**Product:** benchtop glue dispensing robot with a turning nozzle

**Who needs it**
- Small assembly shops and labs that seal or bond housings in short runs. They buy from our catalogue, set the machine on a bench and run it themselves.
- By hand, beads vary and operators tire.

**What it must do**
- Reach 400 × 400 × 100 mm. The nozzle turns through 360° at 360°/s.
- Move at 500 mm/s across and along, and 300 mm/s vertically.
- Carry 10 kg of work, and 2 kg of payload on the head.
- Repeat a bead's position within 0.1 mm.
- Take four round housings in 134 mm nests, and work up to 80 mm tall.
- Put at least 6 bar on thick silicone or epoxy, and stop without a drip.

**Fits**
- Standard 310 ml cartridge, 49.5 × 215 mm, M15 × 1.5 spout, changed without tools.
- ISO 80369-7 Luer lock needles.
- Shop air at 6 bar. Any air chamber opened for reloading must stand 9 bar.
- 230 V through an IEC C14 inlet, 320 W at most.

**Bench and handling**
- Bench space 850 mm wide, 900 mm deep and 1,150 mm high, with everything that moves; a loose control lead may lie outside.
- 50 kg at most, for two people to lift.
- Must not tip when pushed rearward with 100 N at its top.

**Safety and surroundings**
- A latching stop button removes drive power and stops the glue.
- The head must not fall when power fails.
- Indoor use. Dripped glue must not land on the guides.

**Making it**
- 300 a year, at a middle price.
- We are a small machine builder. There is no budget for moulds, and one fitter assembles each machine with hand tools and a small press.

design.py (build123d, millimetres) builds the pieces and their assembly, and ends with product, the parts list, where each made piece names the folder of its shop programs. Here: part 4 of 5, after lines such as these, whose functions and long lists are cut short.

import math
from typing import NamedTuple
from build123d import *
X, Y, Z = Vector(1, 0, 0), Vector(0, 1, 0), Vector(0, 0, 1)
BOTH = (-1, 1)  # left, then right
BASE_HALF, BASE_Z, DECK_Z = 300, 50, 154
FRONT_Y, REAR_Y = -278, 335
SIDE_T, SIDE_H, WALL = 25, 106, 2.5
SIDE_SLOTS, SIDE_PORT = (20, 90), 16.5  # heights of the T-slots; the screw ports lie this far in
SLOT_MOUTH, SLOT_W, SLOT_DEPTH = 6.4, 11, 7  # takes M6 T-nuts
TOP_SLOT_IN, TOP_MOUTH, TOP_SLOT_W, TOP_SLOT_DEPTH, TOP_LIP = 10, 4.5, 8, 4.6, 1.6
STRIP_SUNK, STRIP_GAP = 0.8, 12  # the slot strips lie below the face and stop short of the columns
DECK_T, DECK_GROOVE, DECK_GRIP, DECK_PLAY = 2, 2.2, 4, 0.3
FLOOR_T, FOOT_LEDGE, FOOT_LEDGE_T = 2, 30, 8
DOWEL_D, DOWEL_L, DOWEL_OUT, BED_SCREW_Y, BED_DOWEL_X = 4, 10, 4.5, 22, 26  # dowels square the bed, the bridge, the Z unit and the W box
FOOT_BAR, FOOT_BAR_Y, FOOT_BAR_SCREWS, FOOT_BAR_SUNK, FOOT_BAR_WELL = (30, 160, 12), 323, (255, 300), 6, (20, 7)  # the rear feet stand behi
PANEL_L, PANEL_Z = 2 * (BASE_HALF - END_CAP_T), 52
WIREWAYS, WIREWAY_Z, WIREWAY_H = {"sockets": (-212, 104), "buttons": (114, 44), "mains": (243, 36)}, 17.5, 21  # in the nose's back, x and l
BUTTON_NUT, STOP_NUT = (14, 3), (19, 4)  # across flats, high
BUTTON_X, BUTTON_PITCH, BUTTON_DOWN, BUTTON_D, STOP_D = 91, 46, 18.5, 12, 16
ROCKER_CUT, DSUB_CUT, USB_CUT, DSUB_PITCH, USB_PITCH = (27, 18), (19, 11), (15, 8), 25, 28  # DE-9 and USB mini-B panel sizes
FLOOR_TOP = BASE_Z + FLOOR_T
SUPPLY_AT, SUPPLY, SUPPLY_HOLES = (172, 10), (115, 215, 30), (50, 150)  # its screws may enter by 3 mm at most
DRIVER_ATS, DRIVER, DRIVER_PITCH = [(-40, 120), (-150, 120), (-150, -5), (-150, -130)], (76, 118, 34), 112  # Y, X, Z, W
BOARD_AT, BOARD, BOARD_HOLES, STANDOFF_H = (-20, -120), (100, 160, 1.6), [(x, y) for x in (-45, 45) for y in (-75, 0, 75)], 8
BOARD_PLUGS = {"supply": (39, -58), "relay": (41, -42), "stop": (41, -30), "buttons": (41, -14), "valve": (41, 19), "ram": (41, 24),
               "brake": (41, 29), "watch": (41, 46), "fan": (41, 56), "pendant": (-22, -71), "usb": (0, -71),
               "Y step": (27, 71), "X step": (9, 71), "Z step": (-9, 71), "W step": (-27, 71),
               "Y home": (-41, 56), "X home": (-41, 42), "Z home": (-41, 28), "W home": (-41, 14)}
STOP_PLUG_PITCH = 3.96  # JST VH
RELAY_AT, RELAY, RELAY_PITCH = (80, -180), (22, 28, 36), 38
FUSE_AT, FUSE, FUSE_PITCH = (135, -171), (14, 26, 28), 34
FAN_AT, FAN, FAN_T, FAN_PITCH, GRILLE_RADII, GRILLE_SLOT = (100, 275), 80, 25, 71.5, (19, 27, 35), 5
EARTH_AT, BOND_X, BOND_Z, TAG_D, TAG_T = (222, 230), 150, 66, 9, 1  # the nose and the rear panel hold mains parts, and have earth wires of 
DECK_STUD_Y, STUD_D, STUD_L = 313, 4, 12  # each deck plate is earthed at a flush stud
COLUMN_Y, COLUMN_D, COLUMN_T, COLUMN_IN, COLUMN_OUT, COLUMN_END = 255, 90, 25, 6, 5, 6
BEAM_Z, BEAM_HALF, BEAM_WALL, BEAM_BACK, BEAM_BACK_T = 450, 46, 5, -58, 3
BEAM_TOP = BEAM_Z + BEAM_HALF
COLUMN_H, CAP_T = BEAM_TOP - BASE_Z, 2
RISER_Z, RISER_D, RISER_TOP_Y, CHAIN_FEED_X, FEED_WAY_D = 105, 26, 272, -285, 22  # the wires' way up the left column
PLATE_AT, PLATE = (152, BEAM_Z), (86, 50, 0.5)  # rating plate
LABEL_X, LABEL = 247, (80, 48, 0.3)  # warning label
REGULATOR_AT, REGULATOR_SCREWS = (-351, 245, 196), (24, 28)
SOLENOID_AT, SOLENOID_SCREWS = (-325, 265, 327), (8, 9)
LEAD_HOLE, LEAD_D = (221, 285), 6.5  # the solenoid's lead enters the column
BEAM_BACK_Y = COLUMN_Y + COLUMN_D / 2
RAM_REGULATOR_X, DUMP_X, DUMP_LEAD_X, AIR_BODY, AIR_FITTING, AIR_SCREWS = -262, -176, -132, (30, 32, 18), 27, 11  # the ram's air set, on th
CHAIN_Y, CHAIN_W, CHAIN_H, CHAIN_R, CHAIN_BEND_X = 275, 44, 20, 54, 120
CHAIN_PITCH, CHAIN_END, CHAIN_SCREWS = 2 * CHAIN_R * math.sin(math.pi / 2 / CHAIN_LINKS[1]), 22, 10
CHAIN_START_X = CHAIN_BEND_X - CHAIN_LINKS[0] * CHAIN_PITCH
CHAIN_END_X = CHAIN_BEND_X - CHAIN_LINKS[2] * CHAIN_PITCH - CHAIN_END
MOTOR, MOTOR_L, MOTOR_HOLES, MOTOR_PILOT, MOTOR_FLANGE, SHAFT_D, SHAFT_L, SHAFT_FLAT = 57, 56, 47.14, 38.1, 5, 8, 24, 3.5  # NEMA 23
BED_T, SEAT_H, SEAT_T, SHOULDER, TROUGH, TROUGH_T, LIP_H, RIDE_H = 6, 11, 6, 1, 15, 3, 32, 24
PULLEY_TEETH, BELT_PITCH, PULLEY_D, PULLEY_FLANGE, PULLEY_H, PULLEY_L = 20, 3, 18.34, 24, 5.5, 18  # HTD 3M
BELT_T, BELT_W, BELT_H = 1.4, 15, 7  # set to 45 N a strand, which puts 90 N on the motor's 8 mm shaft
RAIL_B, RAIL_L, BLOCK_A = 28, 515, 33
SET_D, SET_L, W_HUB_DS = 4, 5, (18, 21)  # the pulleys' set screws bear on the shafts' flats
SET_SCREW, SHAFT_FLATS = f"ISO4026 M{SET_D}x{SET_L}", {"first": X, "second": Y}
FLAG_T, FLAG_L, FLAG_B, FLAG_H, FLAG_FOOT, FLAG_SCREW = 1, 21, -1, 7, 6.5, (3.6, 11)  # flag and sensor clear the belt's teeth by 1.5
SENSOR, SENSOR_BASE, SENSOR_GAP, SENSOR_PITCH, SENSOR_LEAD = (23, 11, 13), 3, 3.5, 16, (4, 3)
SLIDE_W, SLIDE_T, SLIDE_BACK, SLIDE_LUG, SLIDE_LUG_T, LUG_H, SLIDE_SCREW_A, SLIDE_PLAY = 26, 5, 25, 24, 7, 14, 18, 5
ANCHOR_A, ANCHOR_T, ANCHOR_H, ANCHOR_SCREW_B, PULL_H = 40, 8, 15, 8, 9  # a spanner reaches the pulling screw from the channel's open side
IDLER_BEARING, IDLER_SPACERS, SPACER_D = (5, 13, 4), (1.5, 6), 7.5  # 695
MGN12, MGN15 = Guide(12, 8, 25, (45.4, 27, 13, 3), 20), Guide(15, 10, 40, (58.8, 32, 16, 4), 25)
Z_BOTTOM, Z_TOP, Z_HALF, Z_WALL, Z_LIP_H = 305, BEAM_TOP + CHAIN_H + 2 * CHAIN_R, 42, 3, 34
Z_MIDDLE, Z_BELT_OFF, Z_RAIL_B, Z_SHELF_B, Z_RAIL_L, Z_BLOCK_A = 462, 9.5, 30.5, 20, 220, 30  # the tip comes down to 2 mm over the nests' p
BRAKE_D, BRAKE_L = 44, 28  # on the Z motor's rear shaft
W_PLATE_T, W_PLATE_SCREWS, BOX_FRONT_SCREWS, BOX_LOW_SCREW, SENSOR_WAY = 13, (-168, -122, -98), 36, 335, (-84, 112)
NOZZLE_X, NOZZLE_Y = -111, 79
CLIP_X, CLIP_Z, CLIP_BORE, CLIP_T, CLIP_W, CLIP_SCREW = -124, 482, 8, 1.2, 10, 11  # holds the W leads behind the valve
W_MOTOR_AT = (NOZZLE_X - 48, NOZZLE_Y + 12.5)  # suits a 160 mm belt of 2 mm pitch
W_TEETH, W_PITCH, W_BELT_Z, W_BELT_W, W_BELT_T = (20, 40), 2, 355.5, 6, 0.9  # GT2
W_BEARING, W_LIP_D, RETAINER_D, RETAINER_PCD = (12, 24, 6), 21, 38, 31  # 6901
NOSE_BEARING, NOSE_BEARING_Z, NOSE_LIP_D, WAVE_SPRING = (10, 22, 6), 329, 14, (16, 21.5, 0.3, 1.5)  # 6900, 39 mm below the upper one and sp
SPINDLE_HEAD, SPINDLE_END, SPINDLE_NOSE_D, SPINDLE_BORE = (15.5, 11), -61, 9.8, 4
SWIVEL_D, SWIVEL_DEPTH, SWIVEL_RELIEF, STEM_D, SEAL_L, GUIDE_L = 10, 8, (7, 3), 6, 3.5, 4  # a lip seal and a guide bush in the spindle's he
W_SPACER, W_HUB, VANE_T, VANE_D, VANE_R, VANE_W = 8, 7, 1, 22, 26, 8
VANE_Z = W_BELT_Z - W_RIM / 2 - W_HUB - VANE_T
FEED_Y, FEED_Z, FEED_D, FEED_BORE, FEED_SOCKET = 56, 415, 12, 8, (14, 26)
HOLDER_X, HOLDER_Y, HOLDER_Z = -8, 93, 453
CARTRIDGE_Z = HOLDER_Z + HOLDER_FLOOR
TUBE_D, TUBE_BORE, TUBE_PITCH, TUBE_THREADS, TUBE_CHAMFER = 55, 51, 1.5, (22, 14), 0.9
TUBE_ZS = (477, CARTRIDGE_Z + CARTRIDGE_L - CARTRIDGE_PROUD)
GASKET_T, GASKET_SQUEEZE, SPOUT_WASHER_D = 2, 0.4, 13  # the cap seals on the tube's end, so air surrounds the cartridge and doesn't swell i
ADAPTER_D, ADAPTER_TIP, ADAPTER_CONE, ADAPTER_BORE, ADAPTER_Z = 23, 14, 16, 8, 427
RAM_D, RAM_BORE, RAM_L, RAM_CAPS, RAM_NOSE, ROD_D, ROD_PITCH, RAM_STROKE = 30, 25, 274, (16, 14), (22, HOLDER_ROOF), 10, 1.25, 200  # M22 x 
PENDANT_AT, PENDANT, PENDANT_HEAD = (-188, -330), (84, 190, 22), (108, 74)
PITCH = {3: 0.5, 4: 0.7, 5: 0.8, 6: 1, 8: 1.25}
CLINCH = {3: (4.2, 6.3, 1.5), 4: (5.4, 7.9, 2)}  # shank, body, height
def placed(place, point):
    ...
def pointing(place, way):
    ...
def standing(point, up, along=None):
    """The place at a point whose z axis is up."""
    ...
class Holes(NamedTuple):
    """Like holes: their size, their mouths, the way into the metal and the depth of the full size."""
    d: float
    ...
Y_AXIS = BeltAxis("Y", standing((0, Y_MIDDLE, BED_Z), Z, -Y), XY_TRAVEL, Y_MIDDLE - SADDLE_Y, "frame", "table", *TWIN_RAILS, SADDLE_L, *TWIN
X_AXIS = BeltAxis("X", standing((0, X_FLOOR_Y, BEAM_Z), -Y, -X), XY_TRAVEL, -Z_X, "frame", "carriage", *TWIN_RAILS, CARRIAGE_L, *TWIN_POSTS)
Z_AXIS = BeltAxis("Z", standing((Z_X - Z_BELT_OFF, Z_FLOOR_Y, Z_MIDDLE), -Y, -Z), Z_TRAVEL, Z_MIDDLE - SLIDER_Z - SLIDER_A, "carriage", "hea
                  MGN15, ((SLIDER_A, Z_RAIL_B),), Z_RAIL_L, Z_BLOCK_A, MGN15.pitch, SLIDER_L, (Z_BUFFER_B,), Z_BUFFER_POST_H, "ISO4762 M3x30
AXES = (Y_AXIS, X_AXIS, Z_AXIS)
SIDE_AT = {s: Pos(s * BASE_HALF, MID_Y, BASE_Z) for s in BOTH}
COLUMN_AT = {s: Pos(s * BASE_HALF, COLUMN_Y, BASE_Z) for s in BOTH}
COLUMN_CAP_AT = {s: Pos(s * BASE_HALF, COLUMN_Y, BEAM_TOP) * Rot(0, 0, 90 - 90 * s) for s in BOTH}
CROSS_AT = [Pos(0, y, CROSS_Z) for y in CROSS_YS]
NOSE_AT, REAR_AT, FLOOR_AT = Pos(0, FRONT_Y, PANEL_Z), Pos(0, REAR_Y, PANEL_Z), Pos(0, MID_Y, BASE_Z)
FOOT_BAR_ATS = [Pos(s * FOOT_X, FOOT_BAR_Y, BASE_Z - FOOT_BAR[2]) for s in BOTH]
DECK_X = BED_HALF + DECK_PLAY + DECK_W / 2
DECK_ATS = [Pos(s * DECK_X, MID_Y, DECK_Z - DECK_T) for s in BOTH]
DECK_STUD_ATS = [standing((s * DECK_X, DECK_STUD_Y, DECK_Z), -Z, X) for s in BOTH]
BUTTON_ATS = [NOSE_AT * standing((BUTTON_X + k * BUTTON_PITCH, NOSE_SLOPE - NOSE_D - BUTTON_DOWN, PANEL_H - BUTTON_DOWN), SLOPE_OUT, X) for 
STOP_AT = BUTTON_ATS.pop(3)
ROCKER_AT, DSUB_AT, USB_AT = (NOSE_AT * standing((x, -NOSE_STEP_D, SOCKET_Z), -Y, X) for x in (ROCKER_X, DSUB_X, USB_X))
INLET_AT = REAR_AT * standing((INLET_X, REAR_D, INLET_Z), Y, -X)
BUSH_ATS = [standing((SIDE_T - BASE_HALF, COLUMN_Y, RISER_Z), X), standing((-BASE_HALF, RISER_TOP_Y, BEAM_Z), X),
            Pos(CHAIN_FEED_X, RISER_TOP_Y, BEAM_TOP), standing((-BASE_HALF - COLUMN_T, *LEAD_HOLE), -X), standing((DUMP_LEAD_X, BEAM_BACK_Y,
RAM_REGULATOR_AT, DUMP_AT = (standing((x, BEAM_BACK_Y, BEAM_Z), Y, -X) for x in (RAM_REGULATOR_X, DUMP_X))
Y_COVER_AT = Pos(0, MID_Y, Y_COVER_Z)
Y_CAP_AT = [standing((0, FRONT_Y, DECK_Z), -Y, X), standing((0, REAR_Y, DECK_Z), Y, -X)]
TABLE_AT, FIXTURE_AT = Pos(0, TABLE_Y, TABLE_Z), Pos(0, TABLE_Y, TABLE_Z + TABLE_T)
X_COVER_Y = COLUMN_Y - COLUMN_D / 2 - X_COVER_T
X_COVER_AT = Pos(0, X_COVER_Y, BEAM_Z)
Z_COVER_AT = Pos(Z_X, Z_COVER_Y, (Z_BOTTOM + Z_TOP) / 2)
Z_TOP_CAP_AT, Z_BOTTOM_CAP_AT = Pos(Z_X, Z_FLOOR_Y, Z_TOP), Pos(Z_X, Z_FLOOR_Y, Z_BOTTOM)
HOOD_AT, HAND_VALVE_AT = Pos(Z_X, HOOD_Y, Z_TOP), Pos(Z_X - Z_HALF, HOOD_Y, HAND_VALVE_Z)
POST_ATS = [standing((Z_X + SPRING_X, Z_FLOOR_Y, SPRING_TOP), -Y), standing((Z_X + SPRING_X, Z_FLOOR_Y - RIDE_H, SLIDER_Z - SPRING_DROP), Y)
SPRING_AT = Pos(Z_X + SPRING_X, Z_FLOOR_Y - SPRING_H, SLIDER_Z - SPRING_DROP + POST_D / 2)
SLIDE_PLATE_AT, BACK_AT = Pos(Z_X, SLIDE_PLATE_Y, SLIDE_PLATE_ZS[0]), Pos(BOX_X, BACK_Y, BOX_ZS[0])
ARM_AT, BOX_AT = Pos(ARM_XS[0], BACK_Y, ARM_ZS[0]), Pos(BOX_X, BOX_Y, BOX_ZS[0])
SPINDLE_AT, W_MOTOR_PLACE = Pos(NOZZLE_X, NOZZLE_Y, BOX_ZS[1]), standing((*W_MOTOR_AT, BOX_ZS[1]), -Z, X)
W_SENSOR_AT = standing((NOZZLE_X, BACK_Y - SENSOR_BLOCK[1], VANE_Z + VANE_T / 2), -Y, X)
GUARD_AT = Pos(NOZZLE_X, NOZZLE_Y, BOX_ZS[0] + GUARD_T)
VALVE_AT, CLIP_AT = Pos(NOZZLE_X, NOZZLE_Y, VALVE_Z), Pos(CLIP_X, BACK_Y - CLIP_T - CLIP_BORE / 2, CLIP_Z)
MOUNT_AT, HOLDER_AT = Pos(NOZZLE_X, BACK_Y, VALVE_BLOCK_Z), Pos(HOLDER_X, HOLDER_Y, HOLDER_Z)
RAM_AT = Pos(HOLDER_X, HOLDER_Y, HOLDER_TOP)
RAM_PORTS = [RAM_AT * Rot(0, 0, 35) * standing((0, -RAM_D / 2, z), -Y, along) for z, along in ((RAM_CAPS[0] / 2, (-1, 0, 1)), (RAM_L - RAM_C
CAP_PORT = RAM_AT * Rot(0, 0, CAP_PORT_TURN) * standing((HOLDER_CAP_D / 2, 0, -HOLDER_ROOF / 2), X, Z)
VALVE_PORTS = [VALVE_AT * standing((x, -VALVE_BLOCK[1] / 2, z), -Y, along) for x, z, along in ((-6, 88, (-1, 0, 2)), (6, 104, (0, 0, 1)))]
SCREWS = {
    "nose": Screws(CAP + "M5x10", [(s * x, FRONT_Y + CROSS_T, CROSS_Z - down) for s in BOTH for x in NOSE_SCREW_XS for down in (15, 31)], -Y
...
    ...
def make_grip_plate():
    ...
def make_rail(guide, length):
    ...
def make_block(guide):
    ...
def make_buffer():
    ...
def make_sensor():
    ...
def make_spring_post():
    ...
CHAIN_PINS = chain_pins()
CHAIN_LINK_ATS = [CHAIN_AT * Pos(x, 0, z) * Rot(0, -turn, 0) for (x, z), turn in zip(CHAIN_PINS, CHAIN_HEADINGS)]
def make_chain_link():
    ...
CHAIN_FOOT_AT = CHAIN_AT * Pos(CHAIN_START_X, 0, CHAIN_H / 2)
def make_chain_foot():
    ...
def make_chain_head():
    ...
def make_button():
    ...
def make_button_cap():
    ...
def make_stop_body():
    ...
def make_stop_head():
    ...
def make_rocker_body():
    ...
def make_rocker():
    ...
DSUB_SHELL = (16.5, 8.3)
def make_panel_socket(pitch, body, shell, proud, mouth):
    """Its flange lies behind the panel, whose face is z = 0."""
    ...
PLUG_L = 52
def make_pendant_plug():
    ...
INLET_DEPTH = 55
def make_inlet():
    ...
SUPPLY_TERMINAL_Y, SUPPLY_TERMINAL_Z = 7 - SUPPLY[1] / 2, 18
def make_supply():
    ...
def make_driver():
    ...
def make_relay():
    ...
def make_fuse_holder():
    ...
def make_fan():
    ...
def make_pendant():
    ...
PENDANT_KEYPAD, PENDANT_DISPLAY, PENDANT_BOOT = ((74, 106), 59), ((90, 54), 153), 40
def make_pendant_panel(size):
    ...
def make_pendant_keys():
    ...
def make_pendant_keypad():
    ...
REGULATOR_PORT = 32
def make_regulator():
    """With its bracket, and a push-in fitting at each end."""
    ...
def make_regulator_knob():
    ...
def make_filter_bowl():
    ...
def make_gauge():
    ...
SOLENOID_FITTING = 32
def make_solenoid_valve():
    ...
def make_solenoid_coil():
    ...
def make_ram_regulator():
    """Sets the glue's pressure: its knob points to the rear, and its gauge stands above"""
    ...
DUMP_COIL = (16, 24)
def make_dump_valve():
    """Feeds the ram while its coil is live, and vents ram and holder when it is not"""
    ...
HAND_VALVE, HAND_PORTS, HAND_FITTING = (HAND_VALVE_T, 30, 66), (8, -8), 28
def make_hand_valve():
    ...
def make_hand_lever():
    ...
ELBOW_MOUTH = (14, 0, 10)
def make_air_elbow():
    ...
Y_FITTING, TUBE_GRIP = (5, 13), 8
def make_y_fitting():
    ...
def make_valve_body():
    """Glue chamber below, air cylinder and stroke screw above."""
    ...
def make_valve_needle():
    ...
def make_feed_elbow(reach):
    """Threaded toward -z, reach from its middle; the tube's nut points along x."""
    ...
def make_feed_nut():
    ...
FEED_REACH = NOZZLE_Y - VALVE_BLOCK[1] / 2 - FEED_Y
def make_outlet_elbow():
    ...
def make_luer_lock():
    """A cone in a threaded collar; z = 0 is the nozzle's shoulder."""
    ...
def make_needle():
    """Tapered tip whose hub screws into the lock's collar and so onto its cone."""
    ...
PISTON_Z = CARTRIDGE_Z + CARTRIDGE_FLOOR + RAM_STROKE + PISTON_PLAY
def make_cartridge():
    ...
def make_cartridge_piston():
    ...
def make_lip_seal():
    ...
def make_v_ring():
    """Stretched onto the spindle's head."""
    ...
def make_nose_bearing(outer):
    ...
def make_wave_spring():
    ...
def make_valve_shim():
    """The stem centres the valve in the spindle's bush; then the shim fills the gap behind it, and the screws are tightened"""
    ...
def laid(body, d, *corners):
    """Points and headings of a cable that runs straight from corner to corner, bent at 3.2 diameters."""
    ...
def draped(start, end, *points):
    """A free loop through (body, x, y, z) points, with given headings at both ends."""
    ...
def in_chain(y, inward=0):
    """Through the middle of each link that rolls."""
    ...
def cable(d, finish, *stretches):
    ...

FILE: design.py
def wiring():
    board_z, driver_z, relay_z = BASE_Z + STANDOFF_H + BOARD[2], FLOOR_TOP + DRIVER[2], FLOOR_TOP + RELAY[2]
    plug = {name: (BOARD_AT[0] + x, BOARD_AT[1] + y, board_z) for name, (x, y) in BOARD_PLUGS.items()}
    terminal = [(SUPPLY_AT[0] + 9.5 * (k - 4), SUPPLY_AT[1] + SUPPLY_TERMINAL_Y, FLOOR_TOP + SUPPLY_TERMINAL_Z) for k in range(9)]  # 3 plus, 3 minus, earth, N, L
    relay = lambda i, j: (RELAY_AT[0] + 6 * i, RELAY_AT[1] + 9 * j, relay_z)
    fuse = lambda j: (FUSE_AT[0], FUSE_AT[1] + 7 * j, FLOOR_TOP + FUSE[2])
    board_plus, board_minus = ((plug["supply"][0], plug["supply"][1] + 2.5 * s, board_z + 10) for s in BOTH)  # the terminal block's two poles
    driver = lambda k, y: (DRIVER_ATS[k][0] - DRIVER[0] / 2 + 6, DRIVER_ATS[k][1] + y, driver_z)
    motor_lead = [(x - DRIVER[0] / 2, y + 30, 70) for x, y in DRIVER_ATS]
    socket = [tuple(placed(at, MOTOR_SOCKET)) for at in MOTOR_ATS]
    sensor = [tuple(placed(axis.frame, axis.lead)) for axis in AXES]
    up = lambda p, z: (p[0], p[1], z)
    over = lambda d, finish, a, z, b, *via: cable(d, finish, laid("frame", d, a, up(a, z), *((*p, z) for p in via), up(b, z), b))
    black, grey, green = "black rubber", "#8a8f9c plastic", "#7aa52c plastic"
    thick_x, thin_x, thin_z = -BASE_HALF - COLUMN_IN - 4, -BASE_HALF - COLUMN_IN - 12, RISER_Z - 5
    chain_z, chain_top = BEAM_TOP + CHAIN_H / 2, Z_TOP - CHAIN_H / 2
    into_chain = lambda y, inward=0: (CHAIN_START_X + 40, y, chain_z + inward)

    def motor_riser(k):
        """From driver k, under the rear cross member and up the left column."""
        x, y, top = -192 - 13 * k, COLUMN_Y - 12 + 6 * k, RISER_TOP_Y - 12 + 6 * k
        return [motor_lead[k], (x, *motor_lead[k][1:]), (x, 214, 70), (x, y, RISER_Z), (thick_x, y, RISER_Z), (thick_x, y, 200), (thick_x, top, 380), (thick_x, top, BEAM_Z - 3)]

    def thin_riser(name, k):
        """From a plug of the board, in lane k, into the left column."""
        x, y, z, start = -101 + 3.5 * k, COLUMN_Y - 8 + 3.2 * k, 92 + 3.5 * k, plug[name]
        return [start, up(start, z), (x, start[1], z), (x, 150, z), (x, 185, 78), (x, 215, 78), (-110, y, thin_z), (thin_x, y, thin_z), (thin_x, y, 200)]

    def beam_riser(name, k, y, z=BEAM_Z + 4):
        return thin_riser(name, k) + [(thin_x, y, 380), (thin_x, y, z)]

    def to_chain(corners, x, inward=0):
        _, y, z = corners[-1]
        return corners + [(x, y, z), (x, y, chain_z + inward), into_chain(y, inward)]

    def from_nose(start, k, end):
        """From a switch on the slope, 20 above the mains switch's shroud, and out by the buttons' own wireway."""
        x, z = WIREWAYS["buttons"][0] - 14 + 4.5 * k, PANEL_Z + WIREWAY_Z
        knee = start + Vector(0, 3, -3)
        return [tuple(start), tuple(knee), (knee.X, knee.Y, 103), (x, -300, 96 - 1.5 * k), (x, -300, z), (x, -250 + 4 * k, z), (x, -225 + 4 * k, 100), (end[0], -225 + 4 * k, 100), up(end, 100), end]

    inlet = lambda x: tuple(placed(INLET_AT, (x, 0, -INLET_DEPTH)))
    pin = lambda button, s: placed(button, (2.5 * s, 0, -20))
    rocker = lambda x: tuple(placed(ROCKER_AT, (x, 4.5, -24)))
    dsub, usb = (tuple(placed(at, (0, 0, -WALL - 14))) for at in (DSUB_AT, USB_AT))
    earth, fan = (*EARTH_AT, FLOOR_TOP + 1), (FAN_AT[0] - FAN / 2, FAN_AT[1], 66)
    bond = lambda y: (BOND_X + TAG_D / 2, y, BOND_Z)
    deck_tag = lambda s, way: tuple(Vector(s * DECK_X, DECK_STUD_Y, DECK_Z - DECK_T - TAG_T) + way * TAG_D / 2)
    coil = (SOLENOID_AT[0] - 11, LEAD_HOLE[0], SOLENOID_AT[2] - 14)
    mains = [
        cable(5, black, laid("frame", 5, inlet(-5), (inlet(-5)[0], 262, inlet(0)[2]), (238, 235, 74), (238, 180, 74), (238, 150, 100), (238, -190, 100), (rocker(7)[0], -235, rocker(7)[2]), rocker(7))),
        cable(5, black, laid("frame", 5, rocker(-7), (rocker(-7)[0], -235, rocker(7)[2]), (terminal[8][0], -170, 100), up(terminal[8], 100), terminal[8])),
        cable(2.5, green, laid("frame", 2.5, inlet(8), (inlet(8)[0], 250, inlet(0)[2]), (earth[0] - 25, earth[1], 80), (earth[0] - 25, earth[1], earth[2] + 0.5), (earth[0] - 9, earth[1], earth[2] + 0.5))),
        cable(2.5, green, laid("frame", 2.5, (earth[0], earth[1] - 9, earth[2] + 0.5), (earth[0], 160, earth[2] + 0.5), (terminal[6][0], 140, 94), up(terminal[6], 94), terminal[6])),
        cable(2.5, green, laid("frame", 2.5, (earth[0] + 6.4, earth[1] - 6.4, earth[2] + 0.5), (237, 205, 62), (237, -240, 62), (BOND_X + 30, FRONT_Y + 8, BOND_Z), bond(FRONT_Y + TAG_T))),
        cable(2.5, green, laid("frame", 2.5, (earth[0], earth[1] + 9, earth[2] + 0.5), (earth[0], 290, 60), (BOND_X + 30, REAR_Y - 8, BOND_Z), bond(REAR_Y - TAG_T))),
        cable(2.5, green, laid("frame", 2.5, (earth[0] - 6.4, earth[1] + 6.4, earth[2] + 0.5), (200, 252, earth[2] + 0.5), (DECK_X, 262, 100), (DECK_X, 280, 140), deck_tag(1, -Y))),
        cable(2.5, green, laid("frame", 2.5, deck_tag(1, -X), (DECK_X - 35, DECK_STUD_Y, 140), (80, 252, 118), (-130, 252, 118), (-DECK_X, 280, 140), deck_tag(-1, -Y))),
        over(2.5, green, terminal[4], 82, terminal[6])]
    power = [over(2.5, black, terminal[0], 94, board_plus, (terminal[0][0], -140)), over(5, black, terminal[2], 112, fuse(1)), over(5, black, fuse(-1), 112, relay(1, 1)),
             over(3, black, plug["relay"], 104, relay(-1, -1)), over(5, black, relay(-1, 1), 116, driver(3, 16)), over(3, grey, relay(-1, 0.5), 109, plug["watch"]),
             *(over(5, black, driver(a, 24), 108, driver(b, 16)) for a, b in ((3, 2), (2, 1), (1, 0))),
             cable(3, black, laid("frame", 3, plug["fan"], up(plug["fan"], 76), (42, plug["fan"][1], 76), (42, fan[1], fan[2]), fan))]
    returns = [over(4, black, terminal[3], 121, up(driver(3, 8), driver_z - 10)),
               cable(2.5, black, laid("frame", 2.5, terminal[5], (terminal[5][0], -125, 82), up(board_minus, 82), board_minus))]
    signals = [*(over(4, grey, plug[f"{name} step"], 101 + 4.5 * k, driver(k, -30)) for k, name in enumerate("YXZW")),
               *(cable(4, grey, laid("frame", 4, start, (start[0], -250, start[2]), (start[0], -225, 96), (end[0], -225, 96), up(end, 96), end)) for start, end in ((dsub, plug["pendant"]), (usb, plug["usb"]))),
               *(cable(2, black, laid("frame", 2, *from_nose(pin(at, -1), k, (plug["buttons"][0], plug["buttons"][1] + 2.5 * k - 5, board_z)))) for k, at in enumerate(BUTTON_ATS)),
               cable(2, grey, laid("frame", 2, *from_nose(pin(BUTTON_ATS[3], 1), 6, (plug["buttons"][0], plug["buttons"][1] + 5, board_z)))),
               *(cable(1.5, grey, laid("frame", 1.5, pin(a, 1), tuple(placed(a, (4, 4, -27))), tuple(placed(b, (-4, 8, -27))), tuple(placed(b, (2.5, 8, -27))), tuple(placed(b, (2.5, 2, -20))))) for a, b in zip(BUTTON_ATS, BUTTON_ATS[1:])),
               *(cable(2, "#b02020 plastic", laid("frame", 2, *from_nose(placed(STOP_AT, (3 * s, 0, -28)), k, (plug["stop"][0], plug["stop"][1] + s * STOP_PLUG_PITCH / 2, board_z)))) for s, k in zip(BOTH, (4, 5))),
               cable(3, black, laid("frame", 3, *thin_riser("valve", 0), (thin_x + 7, LEAD_HOLE[0], 250), (thin_x + 7, *LEAD_HOLE), (coil[0], *LEAD_HOLE), coil))]
    z_y, w_y, dump_y, x_home_y, z_home_y, w_home_y, brake_y = (RISER_TOP_Y + off for off in (0, 6, -10, -9, -5.5, -2, 1.5))
    brake = (MOTOR_ATS[2].position.X, brake_y, MOTOR_ATS[2].position.Z + BRAKE_D / 2)
    dump = (DUMP_X + DUMP_COIL[0] / 2, BEAM_BACK_Y + 12, BUSH_ATS[4].position.Z)
    clipped = lambda rise: [("head", *placed(CLIP_AT, (k * CLIP_W, 0, rise))) for k in (-1, 0, 1)]
    w_sensor = tuple(placed(W_SENSOR_AT, (SENSOR[0] / 2, 0, SENSOR_BASE / 2)))
    axes = [
        cable(5, black, laid("frame", 5, motor_lead[0], (-104, *motor_lead[0][1:]), (-104, 230, 66), (socket[0][0], 230, socket[0][2]), socket[0])),
        cable(3, grey, laid("frame", 3, plug["Y home"], up(plug["Y home"], 92), (sensor[0][0], 20, 96), (10, 150, 96), (10, 185, 76), (sensor[0][0], 255, 76), (sensor[0][0], sensor[0][1] - 1, 105), sensor[0])),
        cable(5, black, laid("frame", 5, *motor_riser(1), (-200, RISER_TOP_Y - 6, BEAM_Z - 3), (150, *socket[1][1:]), socket[1])),
        cable(3, grey, laid("frame", 3, *beam_riser("X home", 2, x_home_y), (-200, x_home_y, BEAM_Z + 4), (205, 266, sensor[1][2]), (sensor[1][0], 260, sensor[1][2]), sensor[1])),
        cable(5, black, laid("frame", 5, *to_chain(motor_riser(2), CHAIN_FEED_X + 3)), in_chain(z_y),
              laid("carriage", 5, (CHAIN_END_X + 10, z_y, chain_top), (-116, z_y, chain_top), (-122, 298, 604), (socket[2][0], 298, 528), up(socket[2], 528), socket[2])),
        cable(3, black, laid("frame", 3, *to_chain(beam_riser("brake", 5, brake_y), CHAIN_FEED_X - 3, 4.5)), in_chain(brake_y, 4.5),
              laid("carriage", 3, (CHAIN_END_X + 10, brake_y, chain_top - 4.5), up(brake, chain_top - 4.5), brake)),
        cable(3, black, laid("frame", 3, *beam_riser("ram", 1, dump_y, BEAM_Z), (-220, dump_y, BEAM_Z), (DUMP_LEAD_X, RISER_TOP_Y + 10, dump[2]), (DUMP_LEAD_X, *dump[1:]), dump)),
        cable(3, black, laid("frame", 3, *to_chain(beam_riser("Z home", 3, z_home_y), CHAIN_FEED_X - 3, 4.5)), in_chain(z_home_y, 4.5),
              laid("carriage", 3, (CHAIN_END_X + 10, z_home_y, chain_top - 4.5), (-153, z_home_y, chain_top - 4.5), (-153, z_home_y, 536), (sensor[2][0], 235, 538), (sensor[2][0], 215, sensor[2][2]), sensor[2])),
        cable(5, grey, laid("frame", 5, *to_chain(motor_riser(3), CHAIN_FEED_X + 3)), in_chain(w_y),
              draped(-X, -X, ("carriage", CHAIN_END_X, w_y, chain_top), ("carriage", -140, 268, 634), ("carriage", -156, 205, 642), ("carriage", -179, 145, 612), ("head", -186, 112, 528),
                     ("head", -162, 115, 488), *clipped(-1.5), ("head", -82, 106, 455), ("head", -105, *socket[3][1:]), ("head", *socket[3]))),
        cable(3, grey, laid("frame", 3, *to_chain(beam_riser("W home", 4, w_home_y), CHAIN_FEED_X - 3, 4.5)), in_chain(w_home_y, 4.5),
              draped(-X, -Z, ("carriage", CHAIN_END_X, w_home_y, chain_top - 4.5), ("carriage", -134, 268, 626), ("carriage", -151, 203, 640), ("carriage", -174, 143, 614), ("head", -182, 116, 528),
                     ("head", -159, 118, 492), *clipped(2.5), ("head", -78, 114, 455), ("head", *SENSOR_WAY, 385)),
              laid("head", 3, (*SENSOR_WAY, 365), (*SENSOR_WAY, w_sensor[2]), w_sensor))]
    boot, plug_end = (PENDANT_AT[0], PENDANT_AT[1] - PENDANT_BOOT, DECK_Z + PENDANT[2] / 2), tuple(placed(DSUB_AT, (0, 0, PLUG_L)))
    loop = [boot, (-176, -412, 142), (-162, -470, 70), (-178, -535, 18), (-235, -588, 3), (-310, -567, 3), (-335, -490, 3), (-270, -402, 3), (-185, -420, 3), (-148, -492, 3),
            (-180, -572, 3), (-245, -600, 3), (-305, -574, 9), (-322, -505, 14), (-268, -425, 46), plug_end]
    return mains + power + signals + axes + [cable(6, black, draped(-Y, Y, *(("frame", *p) for p in loop)))] + returns


def air_tubes():
    black, pale = "black plastic", "#d8d8d4 plastic"
    mouth = lambda port: ("head", *placed(port, ELBOW_MOUTH))
    into = lambda port: pointing(port, -X)
    chain_z, chain_top = BEAM_TOP + CHAIN_H / 2, Z_TOP - CHAIN_H / 2
    outlet, valve_x = (REGULATOR_AT[0], REGULATOR_AT[1] + REGULATOR_PORT, REGULATOR_AT[2]), SOLENOID_AT[0] - 11
    hand = lambda z, s: ("carriage", *placed(HAND_VALVE_AT, (-HAND_VALVE[0] / 2 - 2, s * HAND_FITTING, z)))
    fork = lambda s, end: ("head", *placed(Y_FITTING_AT, (s * Y_FITTING[0], 0, end * Y_FITTING[1])))
    fork_up = pointing(Y_FITTING_AT, Z)
    gripped = lambda s, end: draped(fork_up, fork_up, fork(s, end * (1 - TUBE_GRIP / Y_FITTING[1])))

    def over_column(start, y, *via):
        return draped(Z, X, *(("frame", *p) for p in (start, *via, (-341, y - 8, 445), (-322, y, 512), (-292, y, 519), (CHAIN_START_X + 10, y, chain_z + 2), (CHAIN_START_X + 50, y, chain_z)))) + in_chain(y)

    valve_top = lambda s: (valve_x, SOLENOID_AT[1] + 9 * s, SOLENOID_AT[2] + SOLENOID_FITTING)
    fitting = lambda at, s: tuple(placed(at, (-s * AIR_FITTING, 0, AIR_BODY[2] / 2)))
    air_y = BEAM_BACK_Y + AIR_BODY[2] / 2
    return [
        cable(4, pale, laid("frame", 4, (outlet[0] - 3, *outlet[1:]), (outlet[0] - 3, 294, outlet[2]), (-342, 294, 240), (valve_x, SOLENOID_AT[1], 272), (valve_x, SOLENOID_AT[1], SOLENOID_AT[2] - SOLENOID_FITTING))),
        cable(4, black, over_column(valve_top(-1), 261),
              draped(-X, into(VALVE_PORTS[0]), ("carriage", CHAIN_END_X, 261, chain_top), ("carriage", -130, 258, 622), ("carriage", -178, 205, 650), ("carriage", -222, 120, 655),
                     ("head", -226, 75, 618), ("head", -168, 56, 552), mouth(VALVE_PORTS[0]))),
        cable(4, pale, over_column(valve_top(1), 284),
              draped(-X, into(VALVE_PORTS[1]), ("carriage", CHAIN_END_X, 284, chain_top), ("carriage", -150, 272, 624), ("carriage", -195, 205, 645), ("carriage", -216, 125, 650),
                     ("head", -165, 78, 622), ("head", -118, 60, 560), mouth(VALVE_PORTS[1]))),
        cable(4, pale, laid("frame", 4, (outlet[0] + 3, *outlet[1:]), (outlet[0] + 3, air_y, outlet[2]), (-338, air_y, 280), (-338, air_y, BEAM_Z), fitting(RAM_REGULATOR_AT, -1))),
        cable(4, pale, laid("frame", 4, fitting(RAM_REGULATOR_AT, 1), fitting(DUMP_AT, -1))),
        cable(4, pale, laid("frame", 4, fitting(DUMP_AT, 1), (-112, air_y, BEAM_Z), (-112, 317, chain_z), (-298, 317, chain_z), (-298, 289, chain_z), (CHAIN_START_X + 50, 289, chain_z)), in_chain(289),
              draped(-X, -Y, ("carriage", CHAIN_END_X, 289, chain_top), ("carriage", -128, 296, 632), ("carriage", -172, 304, 662), ("carriage", -198, 304, 628), ("carriage", -180, 284, 592), hand(0, 1))),
        cable(4, black, draped(-Y, fork_up, hand(HAND_PORTS[0], -1), ("carriage", -175, 128, 602), ("head", -238, 114, 642), fork(0, -1)), gripped(0, -1)),
        cable(4, black, gripped(-1, 1), draped(fork_up, into(RAM_PORTS[1]), fork(-1, 1), ("head", -167, 36, 754), ("head", -119, 12, 802), ("head", -46, 22, 892), mouth(RAM_PORTS[1]))),
        cable(4, black, gripped(1, 1), draped(fork_up, into(CAP_PORT), fork(1, 1), ("head", -165, 92, 734), ("head", -88, 108, 752), ("head", -12, 122, 728), mouth(CAP_PORT))),
        cable(4, pale, draped(-Y, into(RAM_PORTS[0]), hand(HAND_PORTS[1], -1), ("carriage", -190, 155, 606), ("head", -230, 92, 670), ("head", -185, 62, 722), ("head", -96, 50, 734), mouth(RAM_PORTS[0])))]


# ================================================================ assembly
MOTOR_ATS = [axis.frame * Pos(axis.motor, 0, -BED_T) for axis in AXES] + [W_MOTOR_PLACE]
IDLER_ATS = [axis.frame * Pos(axis.idler, 0, 0) for axis in AXES]
IDLER_BEARING_HS = (SLIDE_T + IDLER_SPACERS[0], SLIDE_T + sum(IDLER_SPACERS) + IDLER_BEARING[2])
Y_FITTING_AT = standing((-217, 89, 690), (0.7, -0.15, 1), (1, 0, -0.7))
NOZZLE_AT, PENDANT_PLACE = SPINDLE_AT * Pos(0, 0, SPINDLE_END), Pos(*PENDANT_AT, DECK_Z)
FEED_ELBOW_ATS = [standing((NOZZLE_X, FEED_Y, FEED_Z), -Y, X), standing((HOLDER_X, FEED_Y, FEED_Z), -Y, -X)]
SCREW_KINDS = {"ISO4762": "Cap screw", "ISO7380": "Button screw", "ISO10642": "Countersunk screw", "ISO4026": "Set screw", "ISO4017": "Hexagon screw"}


def screw_piece(name):
    return f"{SCREW_KINDS[name.split()[0]]} {name.split()[1]}"


def fitted(name):
    """Every screw of one size, in its place."""
    screw = make_screw(name)
    return [standing(p, -screws.way) * screw for screws in SCREWS.values() if screws.name == name for p in screws.seats]


def screws_of(*keys):
    """The copies' names in those sets."""
    names, counts = [], {}
    for key, screws in SCREWS.items():
        first = counts.get(screws.name, 0)
        counts[screws.name] = first + len(screws.seats)
        names += [f"{screw_piece(screws.name)}-{k + 1}" for k in range(first, counts[screws.name]) if key in keys]
    return names


def clinch_nuts(d):
    """The sheet, the set of screws and the place of every self-clinching nut of one size."""
    return [(piece, key, at) for piece, (sheet, keys) in CLINCHED.items() for key in keys if SCREWS[key].d == d for at in SCREWS[key].nut_places(sheet)]


def nuts_in(*names):
    """The copies' names in those sheets, or for those sets of screws."""
    return [f"Clinch nut M{d}-{k}" for d in CLINCH for k, (piece, key, _) in enumerate(clinch_nuts(d), 1) if piece in names or key in names]


def clinch(piece):
    return [put(nuts_in(key), SCREWS[key].way, 8) for key in CLINCHED[piece][1]]


def copies(piece, *numbers):
    return [f"{piece}-{k}" for k in numbers]


def one(*pieces):
    return [f"{piece}-1" for piece in pieces]


def at_each(places, shape):
    return [place * shape for place in places]


def put(what, way=None, travel=60, **more):
    names = [what] if isinstance(what, str) else what
    return {"put": names, **({"from": [round(v, 4) for v in Vector(way)], "travel": travel} if way is not None else {}), **more}


def along_path(what, *moves):
    return put(what, path=[[round(v, 3) for v in Vector(move)] for move in moves])


def drive_in(*keys):
    return [put(screws_of(key), -SCREWS[key].way, SCREWS[key].length + 25) for key in keys]


def group(name, *steps):
    return {"group": name, "steps": list(steps)}


def motor_parts(n):
    return [f"Motor stator-{n}", f"Motor end-{n}", f"Motor rotor-{n}"] + ["Z brake-1"] * (n == 3)


def guide_parts(n):
    """Rails and blocks of the nth belt axis."""
    return (copies("Z rail", 1), copies("Z block", 1, 2)) if n == 3 else (copies("Rail", 2 * n - 1, 2 * n), copies("Block", *range(4 * n - 3, 4 * n + 1)))


def buffer_parts(n):
    """Posts and buffers of the nth belt axis."""
    numbers = range(4 * n - 3, 4 * n - 3 + len(AXES[n - 1].posts()))
    return copies("Z buffer post", 1, 2) if n == 3 else copies("Buffer post", *numbers), copies("Buffer", *numbers)


def axis_steps(n, rider, extra=()):
    """Builds the nth belt axis into its channel."""
    axis, (rails, blocks), (posts, buffers), pair = AXES[n - 1], guide_parts(n), buffer_parts(n), (2 * n - 1, 2 * n)
    name, up, along = axis.name, axis.up, axis.along
    off_end = lambda k: axis.rail_l / 2 - axis.at - axis.blocks()[k][0] + axis.rails[0][0] + axis.guide.block[0] / 2 + 2
    return [
        put(rails, up), *drive_in(f"{name} rail"),
        *(along_path(block, along * off_end(k), up * 80) for k, block in enumerate(blocks)), put(posts, up), *drive_in(f"{name} post"),
        *(put(buffer, pointing(axis.frame * at, Z), 15) for buffer, at in zip(buffers, axis.buffers())),
        group(f"{name} motor", put(motor_parts(n)), put(f"Drive pulley-{n}", up, 30), *drive_in(*(f"{name} pulley {flat}" for flat in SHAFT_FLATS))),
        put(f"@{name} motor", -up, 100), *drive_in(f"{name} motor"), put(f"Home sensor-{n}", up), *drive_in(f"{name} sensor"),
        group(f"{name} idler", put(f"Idler-{n}"), put([f"Idler bearing outer-{pair[0]}", f"Idler bearing inner-{pair[0]}"], up, 25), put(f"Long spacer-{n}", up, 25),
              put([f"Idler bearing outer-{pair[1]}", f"Idler bearing inner-{pair[1]}"], up, 25)),
        group(f"{name} tensioner", put(f"Tensioner-{n}"), put(f"Short spacer-{n}", up, 20), put(f"@{name} idler", up, 30), put(f"Idler pin-{n}", up, 30)),
        put(f"@{name} tensioner", up), put(f"Anchor-{n}", up), *drive_in(f"{name} anchor", f"{name} pull", f"{name} slide"),
        group(f"{name} clamp", put(f"Belt clamp-{n}"), put(f"Grip plate-{n}", up, 25), *drive_in(f"{name} grip"), put(f"Flag-{n}", -along, 20), *drive_in(f"{name} flag")),
        put(f"@{name} clamp", up), put(f"{'Z belt-1' if n == 3 else f'Belt-{n}'}", in_place="wound"),
        *extra, put(rider, up), *drive_in(f"{name} block", f"{name} clamp")]


def made(name, material, finish="aluminium", **more):
    return {name: {"folder": name.lower().replace(" ", "_"), "material": material, "finish": finish, **more}}


def bought(name, finish, material, grams=None, threads=(), **more):
    return {"bought": name, "finish": finish, "material": material, **({"grams": grams} if grams else {}), **({"threads": list(threads)} if threads else {}), **more}


def thread(male, d, pitch, start, end):
    return {"male": male, "d": d, "pitch": pitch, "from": [round(v, 3) for v in Vector(start)], "to": [round(v, 3) for v in Vector(end)]}


def set_threads(outside, bore, z, ways):
    return [thread(False, SET_D, PITCH[SET_D], way * outside / 2 + Z * z, way * bore / 2 + Z * z) for way in ways]


def axial(male, d, pitch, start, end):
    return thread(male, d, pitch, (0, 0, start), (0, 0, end))


def threads_in(*tables):
    return [thread(False, holes.d, PITCH[holes.d], p, Vector(p) + holes.way * holes.depth) for holes in tables for p in holes.at]


def port_threads(place, *ports):
    return threads_in(*(Holes(5, [port.position], pointing(port, -Z), 4.5).within(place) for port in ports))


def root_of(error, low, high):
    """Where a rising function passes zero."""
    while high - low > 1e-6:
        low, high = (low, (low + high) / 2) if error((low + high) / 2) > 0 else ((low + high) / 2, high)
    return low


def chain_bends(x):
    """The angle at each pin of the cable chain when the carriage has moved so far: its bend rolls along the beam."""
    def pins(bend_x):
        def on_track(run):
            turn = min(max((run - bend_x) / CHAIN_R, 0), math.pi)
            return (min(run, bend_x) + CHAIN_R * math.sin(turn) - max(run - bend_x - math.pi * CHAIN_R, 0), -CHAIN_R * math.cos(turn))
        runs = [CHAIN_START_X]
        for _ in CHAIN_PINS:
            runs.append(root_of(lambda run: math.dist(on_track(run), on_track(runs[-1])) - CHAIN_PITCH, runs[-1], runs[-1] + 2 * CHAIN_PITCH))
        return [on_track(run) for run in runs]
    line = pins(root_of(lambda bend_x: pins(bend_x)[-1][0] - CHAIN_PINS[-1][0] - x, 0, BASE_HALF))
    headings = [math.degrees(math.atan2(abs(b[1] - a[1]), b[0] - a[0])) for a, b in zip(line, line[1:])]
    return [b - a for a, b in zip(headings, headings[1:])]


def hinge(name, on, place, **more):
    return {"name": name, "type": "hinge", "on": on, "moves": name, "at": list(place.position), "axis": list(pointing(place, Z)), **more}


def slide(name, on, moves, at, way, ends):
    return {"name": name, "type": "slide", "on": on, "moves": moves, "at": list(at), "axis": list(way), "range": list(ends)}


EXTRUDED, MILLED, BENT, STAINLESS, FREE_CUTTING = "aluminium 6063-T6", "aluminium 6061-T6", "aluminium 5052-H32", "stainless steel 304", "stainless steel 303"
BLACK_ANODISED, BLACK, STEEL, TEMPERED = "#141416 anodised aluminium", "black plastic", "steel", "alloy steel 42CrMo4"
STEPPER, RAM = "stepper motor NEMA 23 57x56, 1.26 N m, 2.8 A, 24 V; on Z with power-off brake, 1 N m, 5 W", "round air cylinder 25 x 200 with short M22x1.5 nose and rod end, and a two-way rod seal, 1 MPa"
GLUE_VALVE, REGULATOR = "suck-back dispensing valve with double-acting air cylinder, 0.4 to 0.7 MPa", "filter regulator, 40 mm, with gauge, bracket and twin outlet"
SOLENOID, TEACH = "solenoid valve 5/2, 22 mm wide, spring return, with fittings, 24 V 3 W", "teach pendant, 5 V 1 W, RS-232"
STOP, ROCKER, LEVELLER = "emergency stop switch 16 mm, latching, 24 V 3 A", "lit rocker switch, two poles, 250 V 16 A", "levelling foot 50 mm, M8; the rear two with studs 16 mm shorter"
CHAIN, CARTRIDGE, ELBOW = "cable chain 15 x 36, radius 54, with end brackets", "sealant cartridge 310 ml, 49.5 x 215", "compression elbow M10x1 x 12 mm"
HAND, PUSH = "hand lever air valve 5/2, detented", "push button 12 mm, momentary, 24 V 2 A"
MM_PER_TURN = PULLEY_TEETH * BELT_PITCH
MOTOR_RATED, MOTOR_PEAK = 0.8, 1.26  # N m, running and holding
W_CURRENT = 1 / 2.8  # the W driver is set to 1 A, so that the 6 mm belt sees 71 N at most
W_GAIN = W_CURRENT * W_TEETH[1] / W_TEETH[0]
BELT_PULL = 2000 * math.pi / MM_PER_TURN  # N for each N m
RAM_FORCE = math.pi * RAM_BORE ** 2 / 4  # N for each MPa

if __name__ == "__main__":
    twin_axes = (Y_AXIS, X_AXIS)
    belt_of = lambda axis: make_belt([(axis.motor, 0, PULLEY_D), (axis.idler, 0, PULLEY_D)], BELT_T, BELT_W)
    idler_bearings = [at * Pos(0, 0, h) for at in IDLER_ATS for h in IDLER_BEARING_HS]
    w_bearing, nose_bearing = SPINDLE_AT * Pos(0, 0, -W_BEARING[2]), Pos(NOZZLE_X, NOZZLE_Y, NOSE_BEARING_Z)
    earth_studs = [Pos(*EARTH_AT, BASE_Z), *DECK_STUD_ATS]
    feet = [Pos(x, y, 0) for x, y in FEET]
    on_floor = lambda at: Pos(*at, FLOOR_TOP)
    on_pendant = lambda y: PENDANT_PLACE * Pos(0, y, PENDANT[2])
    assembly = Compound(children=[
        SIDE_AT[-1] * make_left_side(),  # Left side-1
        SIDE_AT[1] * make_right_side(),  # Right side-1
        *at_each(CROSS_AT, make_cross_member()),  # Cross member
        NOSE_AT * make_nose(),  # Nose-1
        *at_each([NOSE_AT * Pos(x, 0, 0) for x in (-BASE_HALF, PANEL_L / 2)], make_nose_cap()),  # Nose cap
        REAR_AT * make_rear_panel(),  # Rear panel-1
        *at_each([REAR_AT * Pos(x, 0, 0) for x in (-BASE_HALF, PANEL_L / 2)], make_rear_cap()),  # Rear cap
        *at_each(DECK_ATS, make_deck()),  # Deck
        FLOOR_AT * make_floor(),  # Floor-1
        *at_each([standing((s * (BASE_HALF - STRIP_SUNK), FRONT_Y, BASE_Z + z), X * s, Y) for s in BOTH for z in SIDE_SLOTS], make_strip(SLOT_MOUTH, WALL, SIDE_STRIP_L)),  # Side strip
        *at_each([standing((s * (BASE_HALF - TOP_SLOT_IN), FRONT_Y, BASE_Z + SIDE_H - STRIP_SUNK), Z, Y) for s in BOTH], make_strip(TOP_MOUTH, TOP_LIP, TOP_STRIP_L)),  # Top strip
        *at_each([standing((s * BASE_HALF, y, z), X * s, Y) for s in BOTH for _, y, z in SCREWS[f"column {SIDE_NAME[s]}"].seats], make_t_nut()),  # T-nut
        BUSH_ATS[0] * make_bush(RISER_D, WALL, SIDE_T + COLUMN_IN + 2),  # Riser bush-1
        BUSH_ATS[1] * make_bush(RISER_D, COLUMN_IN),  # Beam bush-1
        BUSH_ATS[2] * make_bush(FEED_WAY_D, BEAM_WALL),  # Chain bush-1
        BUSH_ATS[3] * make_bush(LEAD_D, COLUMN_OUT),  # Lead bush-1
        BUSH_ATS[4] * make_bush(LEAD_D, BEAM_BACK_T),  # Back bush-1
        *at_each(dowel_places(BED_DOWELS, -Z), make_pin(DOWEL_D, DOWEL_L)),  # Bed dowel
        *at_each([at for s in BOTH for at in dowel_places(COLUMN_DOWELS[s] + BEAM_DOWELS[s], X * s)], make_pin(DOWEL_D, DOWEL_L)),  # Column dowel
        *at_each(feet, make_foot()),  # Foot
        *at_each(feet[:2], make_foot_stud(FOOT_STUD_TOP)),  # Foot stud
        *at_each(feet[2:], make_foot_stud(BASE_Z)),  # Short foot stud
        *at_each([Pos(x, y, BASE_Z - FOOT_BAR[2] * (y > 0) - 6.8) for x, y in FEET], make_nut(8, 13, 6.8)),  # Foot nut
        *at_each([Pos(x, y, BASE_Z - FOOT_BAR_WELL[1]) for x, y in FEET[2:]], make_nut(8, 13, 6.8)),  # Bar nut
        *at_each(FOOT_BAR_ATS, make_foot_bar()),  # Foot bar
        *at_each(BUTTON_ATS, make_button()),  # Button
        *at_each(BUTTON_ATS, make_button_cap()),  # Button cap

        *at_each([at * Pos(0, 0, -WALL - BUTTON_NUT[1]) for at in BUTTON_ATS], make_nut(BUTTON_D, *BUTTON_NUT)),  # Button nut
        STOP_AT * make_stop_body(),  # Stop switch-1
        STOP_AT * make_stop_head(),  # Stop mushroom-1
        STOP_AT * Pos(0, 0, -WALL - STOP_NUT[1]) * make_nut(STOP_D, *STOP_NUT),  # Stop nut-1
        ROCKER_AT * make_rocker_body(),  # Mains switch-1
        ROCKER_AT * make_rocker(),  # Mains rocker-1
        DSUB_AT * make_panel_socket(DSUB_PITCH, (18, 10), DSUB_SHELL, 7, None),  # Pendant socket-1
        USB_AT * make_panel_socket(USB_PITCH, (18, 10), (USB_CUT[0] - 0.4, USB_CUT[1] - 0.4), 0, (7.7, 3.9)),  # USB socket-1
        DSUB_AT * make_pendant_plug(),  # Pendant plug-1
        INLET_AT * make_inlet(),  # Mains inlet-1
        on_floor(SUPPLY_AT) * make_supply(),  # Power supply-1
        *at_each([on_floor(at) for at in DRIVER_ATS], make_driver()),  # Stepper driver
        on_floor(RELAY_AT) * make_relay(),  # Stop relay-1
        on_floor(FUSE_AT) * make_fuse_holder(),  # Drive fuse-1
        on_floor(FAN_AT) * make_fan(),  # Fan-1
        Pos(*BOARD_AT, BASE_Z + STANDOFF_H) * make_motion_board(),  # Motion board-1
        *at_each([Pos(x, y, BASE_Z) for x, y, _ in SCREWS["board"].seats], make_ring(3, 4.2, STANDOFF_H)),  # Standoff
        *at_each(earth_studs, make_pin(STUD_D, STUD_L)),  # Earth stud
        on_floor(EARTH_AT) * make_ring(4.3, 18, 1),  # Earth tag-1
        *at_each([at * Pos(0, 0, FLOOR_T + TAG_T) for at in earth_studs], make_nut(STUD_D, 7, 3.2)),  # Earth nut
        *at_each([standing(SCREWS[key].seats[0], SCREWS[key].way) for key in ("nose bond", "rear bond")] + [at * Pos(0, 0, DECK_T) for at in DECK_STUD_ATS], make_ring(4.3, TAG_D, TAG_T)),  # Bond tag
        PENDANT_PLACE * make_pendant(),  # Pendant-1
        on_pendant(PENDANT_KEYPAD[1]) * make_pendant_keypad(),  # Pendant keypad-1
        on_pendant(PENDANT_KEYPAD[1]) * make_pendant_keys(),  # Pendant jog keys-1
        on_pendant(PENDANT_DISPLAY[1]) * make_pendant_panel(PENDANT_DISPLAY[0]),  # Pendant display-1
        Y_AXIS.frame * make_y_bed(),  # Y bed-1
        Y_COVER_AT * make_y_cover(),  # Y cover-1
        *at_each(Y_CAP_AT, make_y_cap()),  # Y cap
        Y_AXIS.rider * make_saddle(),  # Saddle-1
        TABLE_AT * make_table(),  # Table-1
        *at_each([Pos(p) * Pos(0, 0, -7) for p in FIXTURE_DOWELS], make_pin(6, 12)),  # Fixture dowel
        FIXTURE_AT * make_fixture(),  # Fixture-1
        COLUMN_AT[-1] * make_left_column(),  # Left column-1
        COLUMN_AT[1] * make_right_column(),  # Right column-1
        *at_each(COLUMN_CAP_AT.values(), make_column_cap()),  # Column cap
        X_AXIS.frame * make_beam(),  # Beam-1
        X_COVER_AT * make_x_cover(),  # X cover-1
        standing((PLATE_AT[0], X_COVER_Y, PLATE_AT[1]), -Y, X) * make_rating_plate(),  # Rating plate-1
        standing((LABEL_X, X_COVER_Y, BEAM_Z), -Y, X) * make_label(),  # Warning label-1
        X_AXIS.rider * make_carriage(),  # Carriage-1
        *at_each(dowel_places(HANGER_DOWELS, Y), make_pin(DOWEL_D, DOWEL_L)),  # Carriage dowel
        CHAIN_FOOT_AT * make_chain_foot(),  # Chain foot-1
        *at_each(CHAIN_LINK_ATS[:-1], make_chain_link()),  # Chain link
        CHAIN_LINK_ATS[-1] * make_chain_head(),  # Chain head-1
        Pos(*REGULATOR_AT) * make_regulator(),  # Regulator-1
        Pos(*REGULATOR_AT) * make_regulator_knob(),  # Regulator knob-1
        Pos(*REGULATOR_AT) * make_filter_bowl(),  # Filter bowl-1
        Pos(*REGULATOR_AT) * make_gauge(),  # Gauge-1
        Pos(*SOLENOID_AT) * make_solenoid_valve(),  # Solenoid valve-1
        Pos(*SOLENOID_AT) * make_solenoid_coil(),  # Solenoid coil-1
        RAM_REGULATOR_AT * make_ram_regulator(),  # Ram regulator-1
        DUMP_AT * make_dump_valve(),  # Dump valve-1
        *at_each([axis.frame * Pos(a, b, axis.seat) for axis in twin_axes for a, b in axis.rails], make_rail(MGN12, RAIL_L)),  # Rail
        *at_each([axis.rider * Pos(a, b, axis.seat) for axis in twin_axes for a, b in axis.blocks()], make_block(MGN12)),  # Block
        Z_AXIS.frame * Pos(*Z_AXIS.rails[0], Z_AXIS.seat) * make_rail(MGN15, Z_RAIL_L),  # Z rail-1
        *at_each([Z_AXIS.rider * Pos(a, b, Z_AXIS.seat) for a, b in Z_AXIS.blocks()], make_block(MGN15)),  # Z block
        *at_each([axis.frame * at for axis in twin_axes for at in axis.posts()], make_buffer_post()),  # Buffer post
        *at_each([Z_AXIS.frame * at for at in Z_AXIS.posts()], make_z_buffer_post()),  # Z buffer post
        *at_each([axis.frame * at for axis in AXES for at in axis.buffers()], make_buffer()),  # Buffer
        *at_each(MOTOR_ATS, make_stator()),  # Motor stator
        *at_each(MOTOR_ATS, make_motor_end()),  # Motor end
        *at_each(MOTOR_ATS, make_rotor()),  # Motor rotor
        MOTOR_ATS[2] * make_brake(),  # Z brake-1
        *at_each([axis.frame * Pos(axis.motor, 0, PULLEY_H) for axis in AXES], make_drive_pulley()),  # Drive pulley
        *at_each([axis.frame * Pos(0, 0, BELT_H) for axis in twin_axes], belt_of(Y_AXIS)),  # Belt
        Z_AXIS.frame * Pos(0, 0, BELT_H) * belt_of(Z_AXIS),  # Z belt-1
        *at_each([axis.rider for axis in AXES], make_belt_clamp()),  # Belt clamp
        *at_each([axis.rider for axis in AXES], make_grip_plate()),  # Grip plate
        *at_each([axis.rider for axis in AXES], make_flag()),  # Flag
        *at_each([axis.frame * Pos(axis.sensor, FLAG_B, 0) for axis in AXES] + [W_SENSOR_AT], make_sensor()),  # Home sensor
        *at_each(IDLER_ATS, make_tensioner()),  # Tensioner
        *at_each([at * Pos(ANCHOR_A, 0, 0) for at in IDLER_ATS], make_anchor()),  # Anchor
        *at_each([at * Pos(0, 0, PULLEY_H) for at in IDLER_ATS], make_idler()),  # Idler
        *at_each(idler_bearings, make_ring(IDLER_BEARING[0], 7.6, IDLER_BEARING[2])),  # Idler bearing inner
        *at_each(idler_bearings, make_ring(7.7, *IDLER_BEARING[1:])),  # Idler bearing outer
        *at_each([at * Pos(0, 0, SLIDE_T) for at in IDLER_ATS], make_ring(5.1, SPACER_D, IDLER_SPACERS[0])),  # Short spacer
        *at_each([at * Pos(0, 0, IDLER_BEARING_HS[0] + IDLER_BEARING[2]) for at in IDLER_ATS], make_ring(5.1, SPACER_D, IDLER_SPACERS[1])),  # Long spacer
        *at_each([at * Pos(0, 0, IDLER_BEARING_HS[1] + IDLER_BEARING[2]) for at in IDLER_ATS], make_idler_pin()),  # Idler pin
        Z_AXIS.frame * make_z_housing(),  # Z housing-1
        Z_COVER_AT * make_z_cover(),  # Z cover-1
        Z_TOP_CAP_AT * make_z_top_cap(),  # Z top cap-1
        Z_BOTTOM_CAP_AT * make_z_bottom_cap(),  # Z bottom cap-1
        HOOD_AT * make_hood(),  # Hood-1
        HAND_VALVE_AT * make_hand_valve(),  # Hand valve-1
        HAND_VALVE_AT * make_hand_lever(),  # Hand lever-1
        Z_AXIS.rider * make_slider(),  # Slider-1
        *at_each(POST_ATS, make_spring_post()),  # Spring post
        SPRING_AT * make_balance_spring(),  # Balance spring-1
        SLIDE_PLATE_AT * make_slide_plate(),  # Slide plate-1
        BACK_AT * make_back_plate(),  # Back plate-1
        SPINDLE_AT * make_w_plate(),  # W plate-1
        BOX_AT * make_w_cover(),  # W cover-1
        GUARD_AT * make_w_guard(),  # W guard-1
        *at_each(dowel_places(W_DOWELS, Y), make_pin(DOWEL_D, DOWEL_L)),  # W dowel
        SPINDLE_AT * make_retainer(),  # Retainer-1
        w_bearing * make_ring(W_BEARING[0], 15.8, W_BEARING[2]),  # W bearing inner-1
        w_bearing * make_ring(15.9, *W_BEARING[1:]),  # W bearing outer-1
        nose_bearing * make_nose_bearing(outer=False),  # Nose bearing inner-1
        nose_bearing * make_nose_bearing(outer=True),  # Nose bearing outer-1
        nose_bearing * Pos(0, 0, -WAVE_SPRING[3]) * make_wave_spring(),  # Wave washer-1
        SPINDLE_AT * make_spindle(),  # Spindle-1
        SPINDLE_AT * Pos(0, 0, -W_BEARING[2] - W_SPACER) * make_ring(W_BEARING[0] + 0.1, 15, W_SPACER),  # Spindle spacer-1
        standing((*W_MOTOR_AT, W_BELT_Z), -Z, X) * make_w_pulley(0, SHAFT_D, SHAFT_FLATS.values()),  # W motor pulley-1
        Pos(NOZZLE_X, NOZZLE_Y, W_BELT_Z) * make_w_pulley(1, W_BEARING[0], [X]),  # Spindle pulley-1
        Pos(NOZZLE_X, NOZZLE_Y, W_BELT_Z - W_BELT_W / 2) * make_belt([(W_MOTOR_AT[0] - NOZZLE_X, W_MOTOR_AT[1] - NOZZLE_Y, W_PULLEY_DS[0]), (0, 0, W_PULLEY_DS[1])], W_BELT_T, W_BELT_W),  # W belt-1
        Pos(NOZZLE_X, NOZZLE_Y, VANE_Z) * make_vane(),  # Vane-1
        Pos(NOZZLE_X, NOZZLE_Y, VANE_Z - 6) * make_nut(W_BEARING[0], 18, 6),  # Spindle nut-1
        W_SENSOR_AT * make_sensor_block(),  # Sensor block-1
        CLIP_AT * make_cable_clip(),  # Cable clip-1
        NOZZLE_AT * make_nozzle(),  # Nozzle-1
        NOZZLE_AT * make_luer_lock(),  # Luer lock-1
        NOZZLE_AT * make_needle(),  # Needle-1
        MOUNT_AT * make_valve_mount(),  # Valve mount-1
        MOUNT_AT * make_valve_shim(),  # Valve shim-1
        VALVE_AT * make_valve_body(),  # Glue valve-1
        VALVE_AT * make_valve_needle(),  # Valve needle-1
        VALVE_AT * make_swivel_stem(),  # Swivel stem-1
        SPINDLE_AT * Pos(0, 0, SPINDLE_HEAD[1] - GUIDE_L - SEAL_L) * make_lip_seal(),  # Swivel seal-1
        SPINDLE_AT * Pos(0, 0, SPINDLE_HEAD[1] - GUIDE_L) * make_ring(STEM_D, SWIVEL_D + 0.04, GUIDE_L),  # Guide bush-1
        SPINDLE_AT * Pos(0, 0, CAP_T) * make_v_ring(),  # V-ring-1
        *at_each([*VALVE_PORTS, *RAM_PORTS, CAP_PORT], make_air_elbow()),  # Air elbow
        Y_FITTING_AT * make_y_fitting(),  # Y fitting-1
        *at_each(FEED_ELBOW_ATS, make_feed_elbow(FEED_REACH)),  # Feed elbow
        *at_each(FEED_ELBOW_ATS, make_feed_nut()),  # Feed nut
        standing(((NOZZLE_X + HOLDER_X) / 2, FEED_Y, FEED_Z), X) * make_feed_tube(),  # Feed tube-1
        Pos(HOLDER_X, HOLDER_Y, FEED_Z) * make_outlet_elbow(),  # Outlet elbow-1
        Pos(HOLDER_X, HOLDER_Y, ADAPTER_Z) * make_adapter(),  # Adapter-1
        ARM_AT * make_holder_arm(),  # Holder arm-1
        HOLDER_AT * make_holder_saddle(),  # Holder saddle-1
        HOLDER_AT * make_holder_clamp(),  # Holder clamp-1
        HOLDER_AT * make_holder_foot(),  # Holder foot-1
        Pos(HOLDER_X, HOLDER_Y, TUBE_ZS[0]) * make_holder_tube(),  # Holder tube-1
        RAM_AT * make_holder_cap(),  # Holder cap-1
        RAM_AT * Pos(0, 0, CAP_SEAT - GASKET_T) * make_ring(TUBE_BORE, TUBE_D, GASKET_T),  # Cap gasket-1
        Pos(HOLDER_X, HOLDER_Y, ADAPTER_Z + ADAPTER_SEAT) * make_ring(ADAPTER_BORE, SPOUT_WASHER_D, GASKET_T),  # Spout washer-1
        Pos(HOLDER_X, HOLDER_Y, CARTRIDGE_Z) * make_cartridge(),  # Cartridge-1
        Pos(HOLDER_X, HOLDER_Y, PISTON_Z) * make_cartridge_piston(),  # Cartridge piston-1
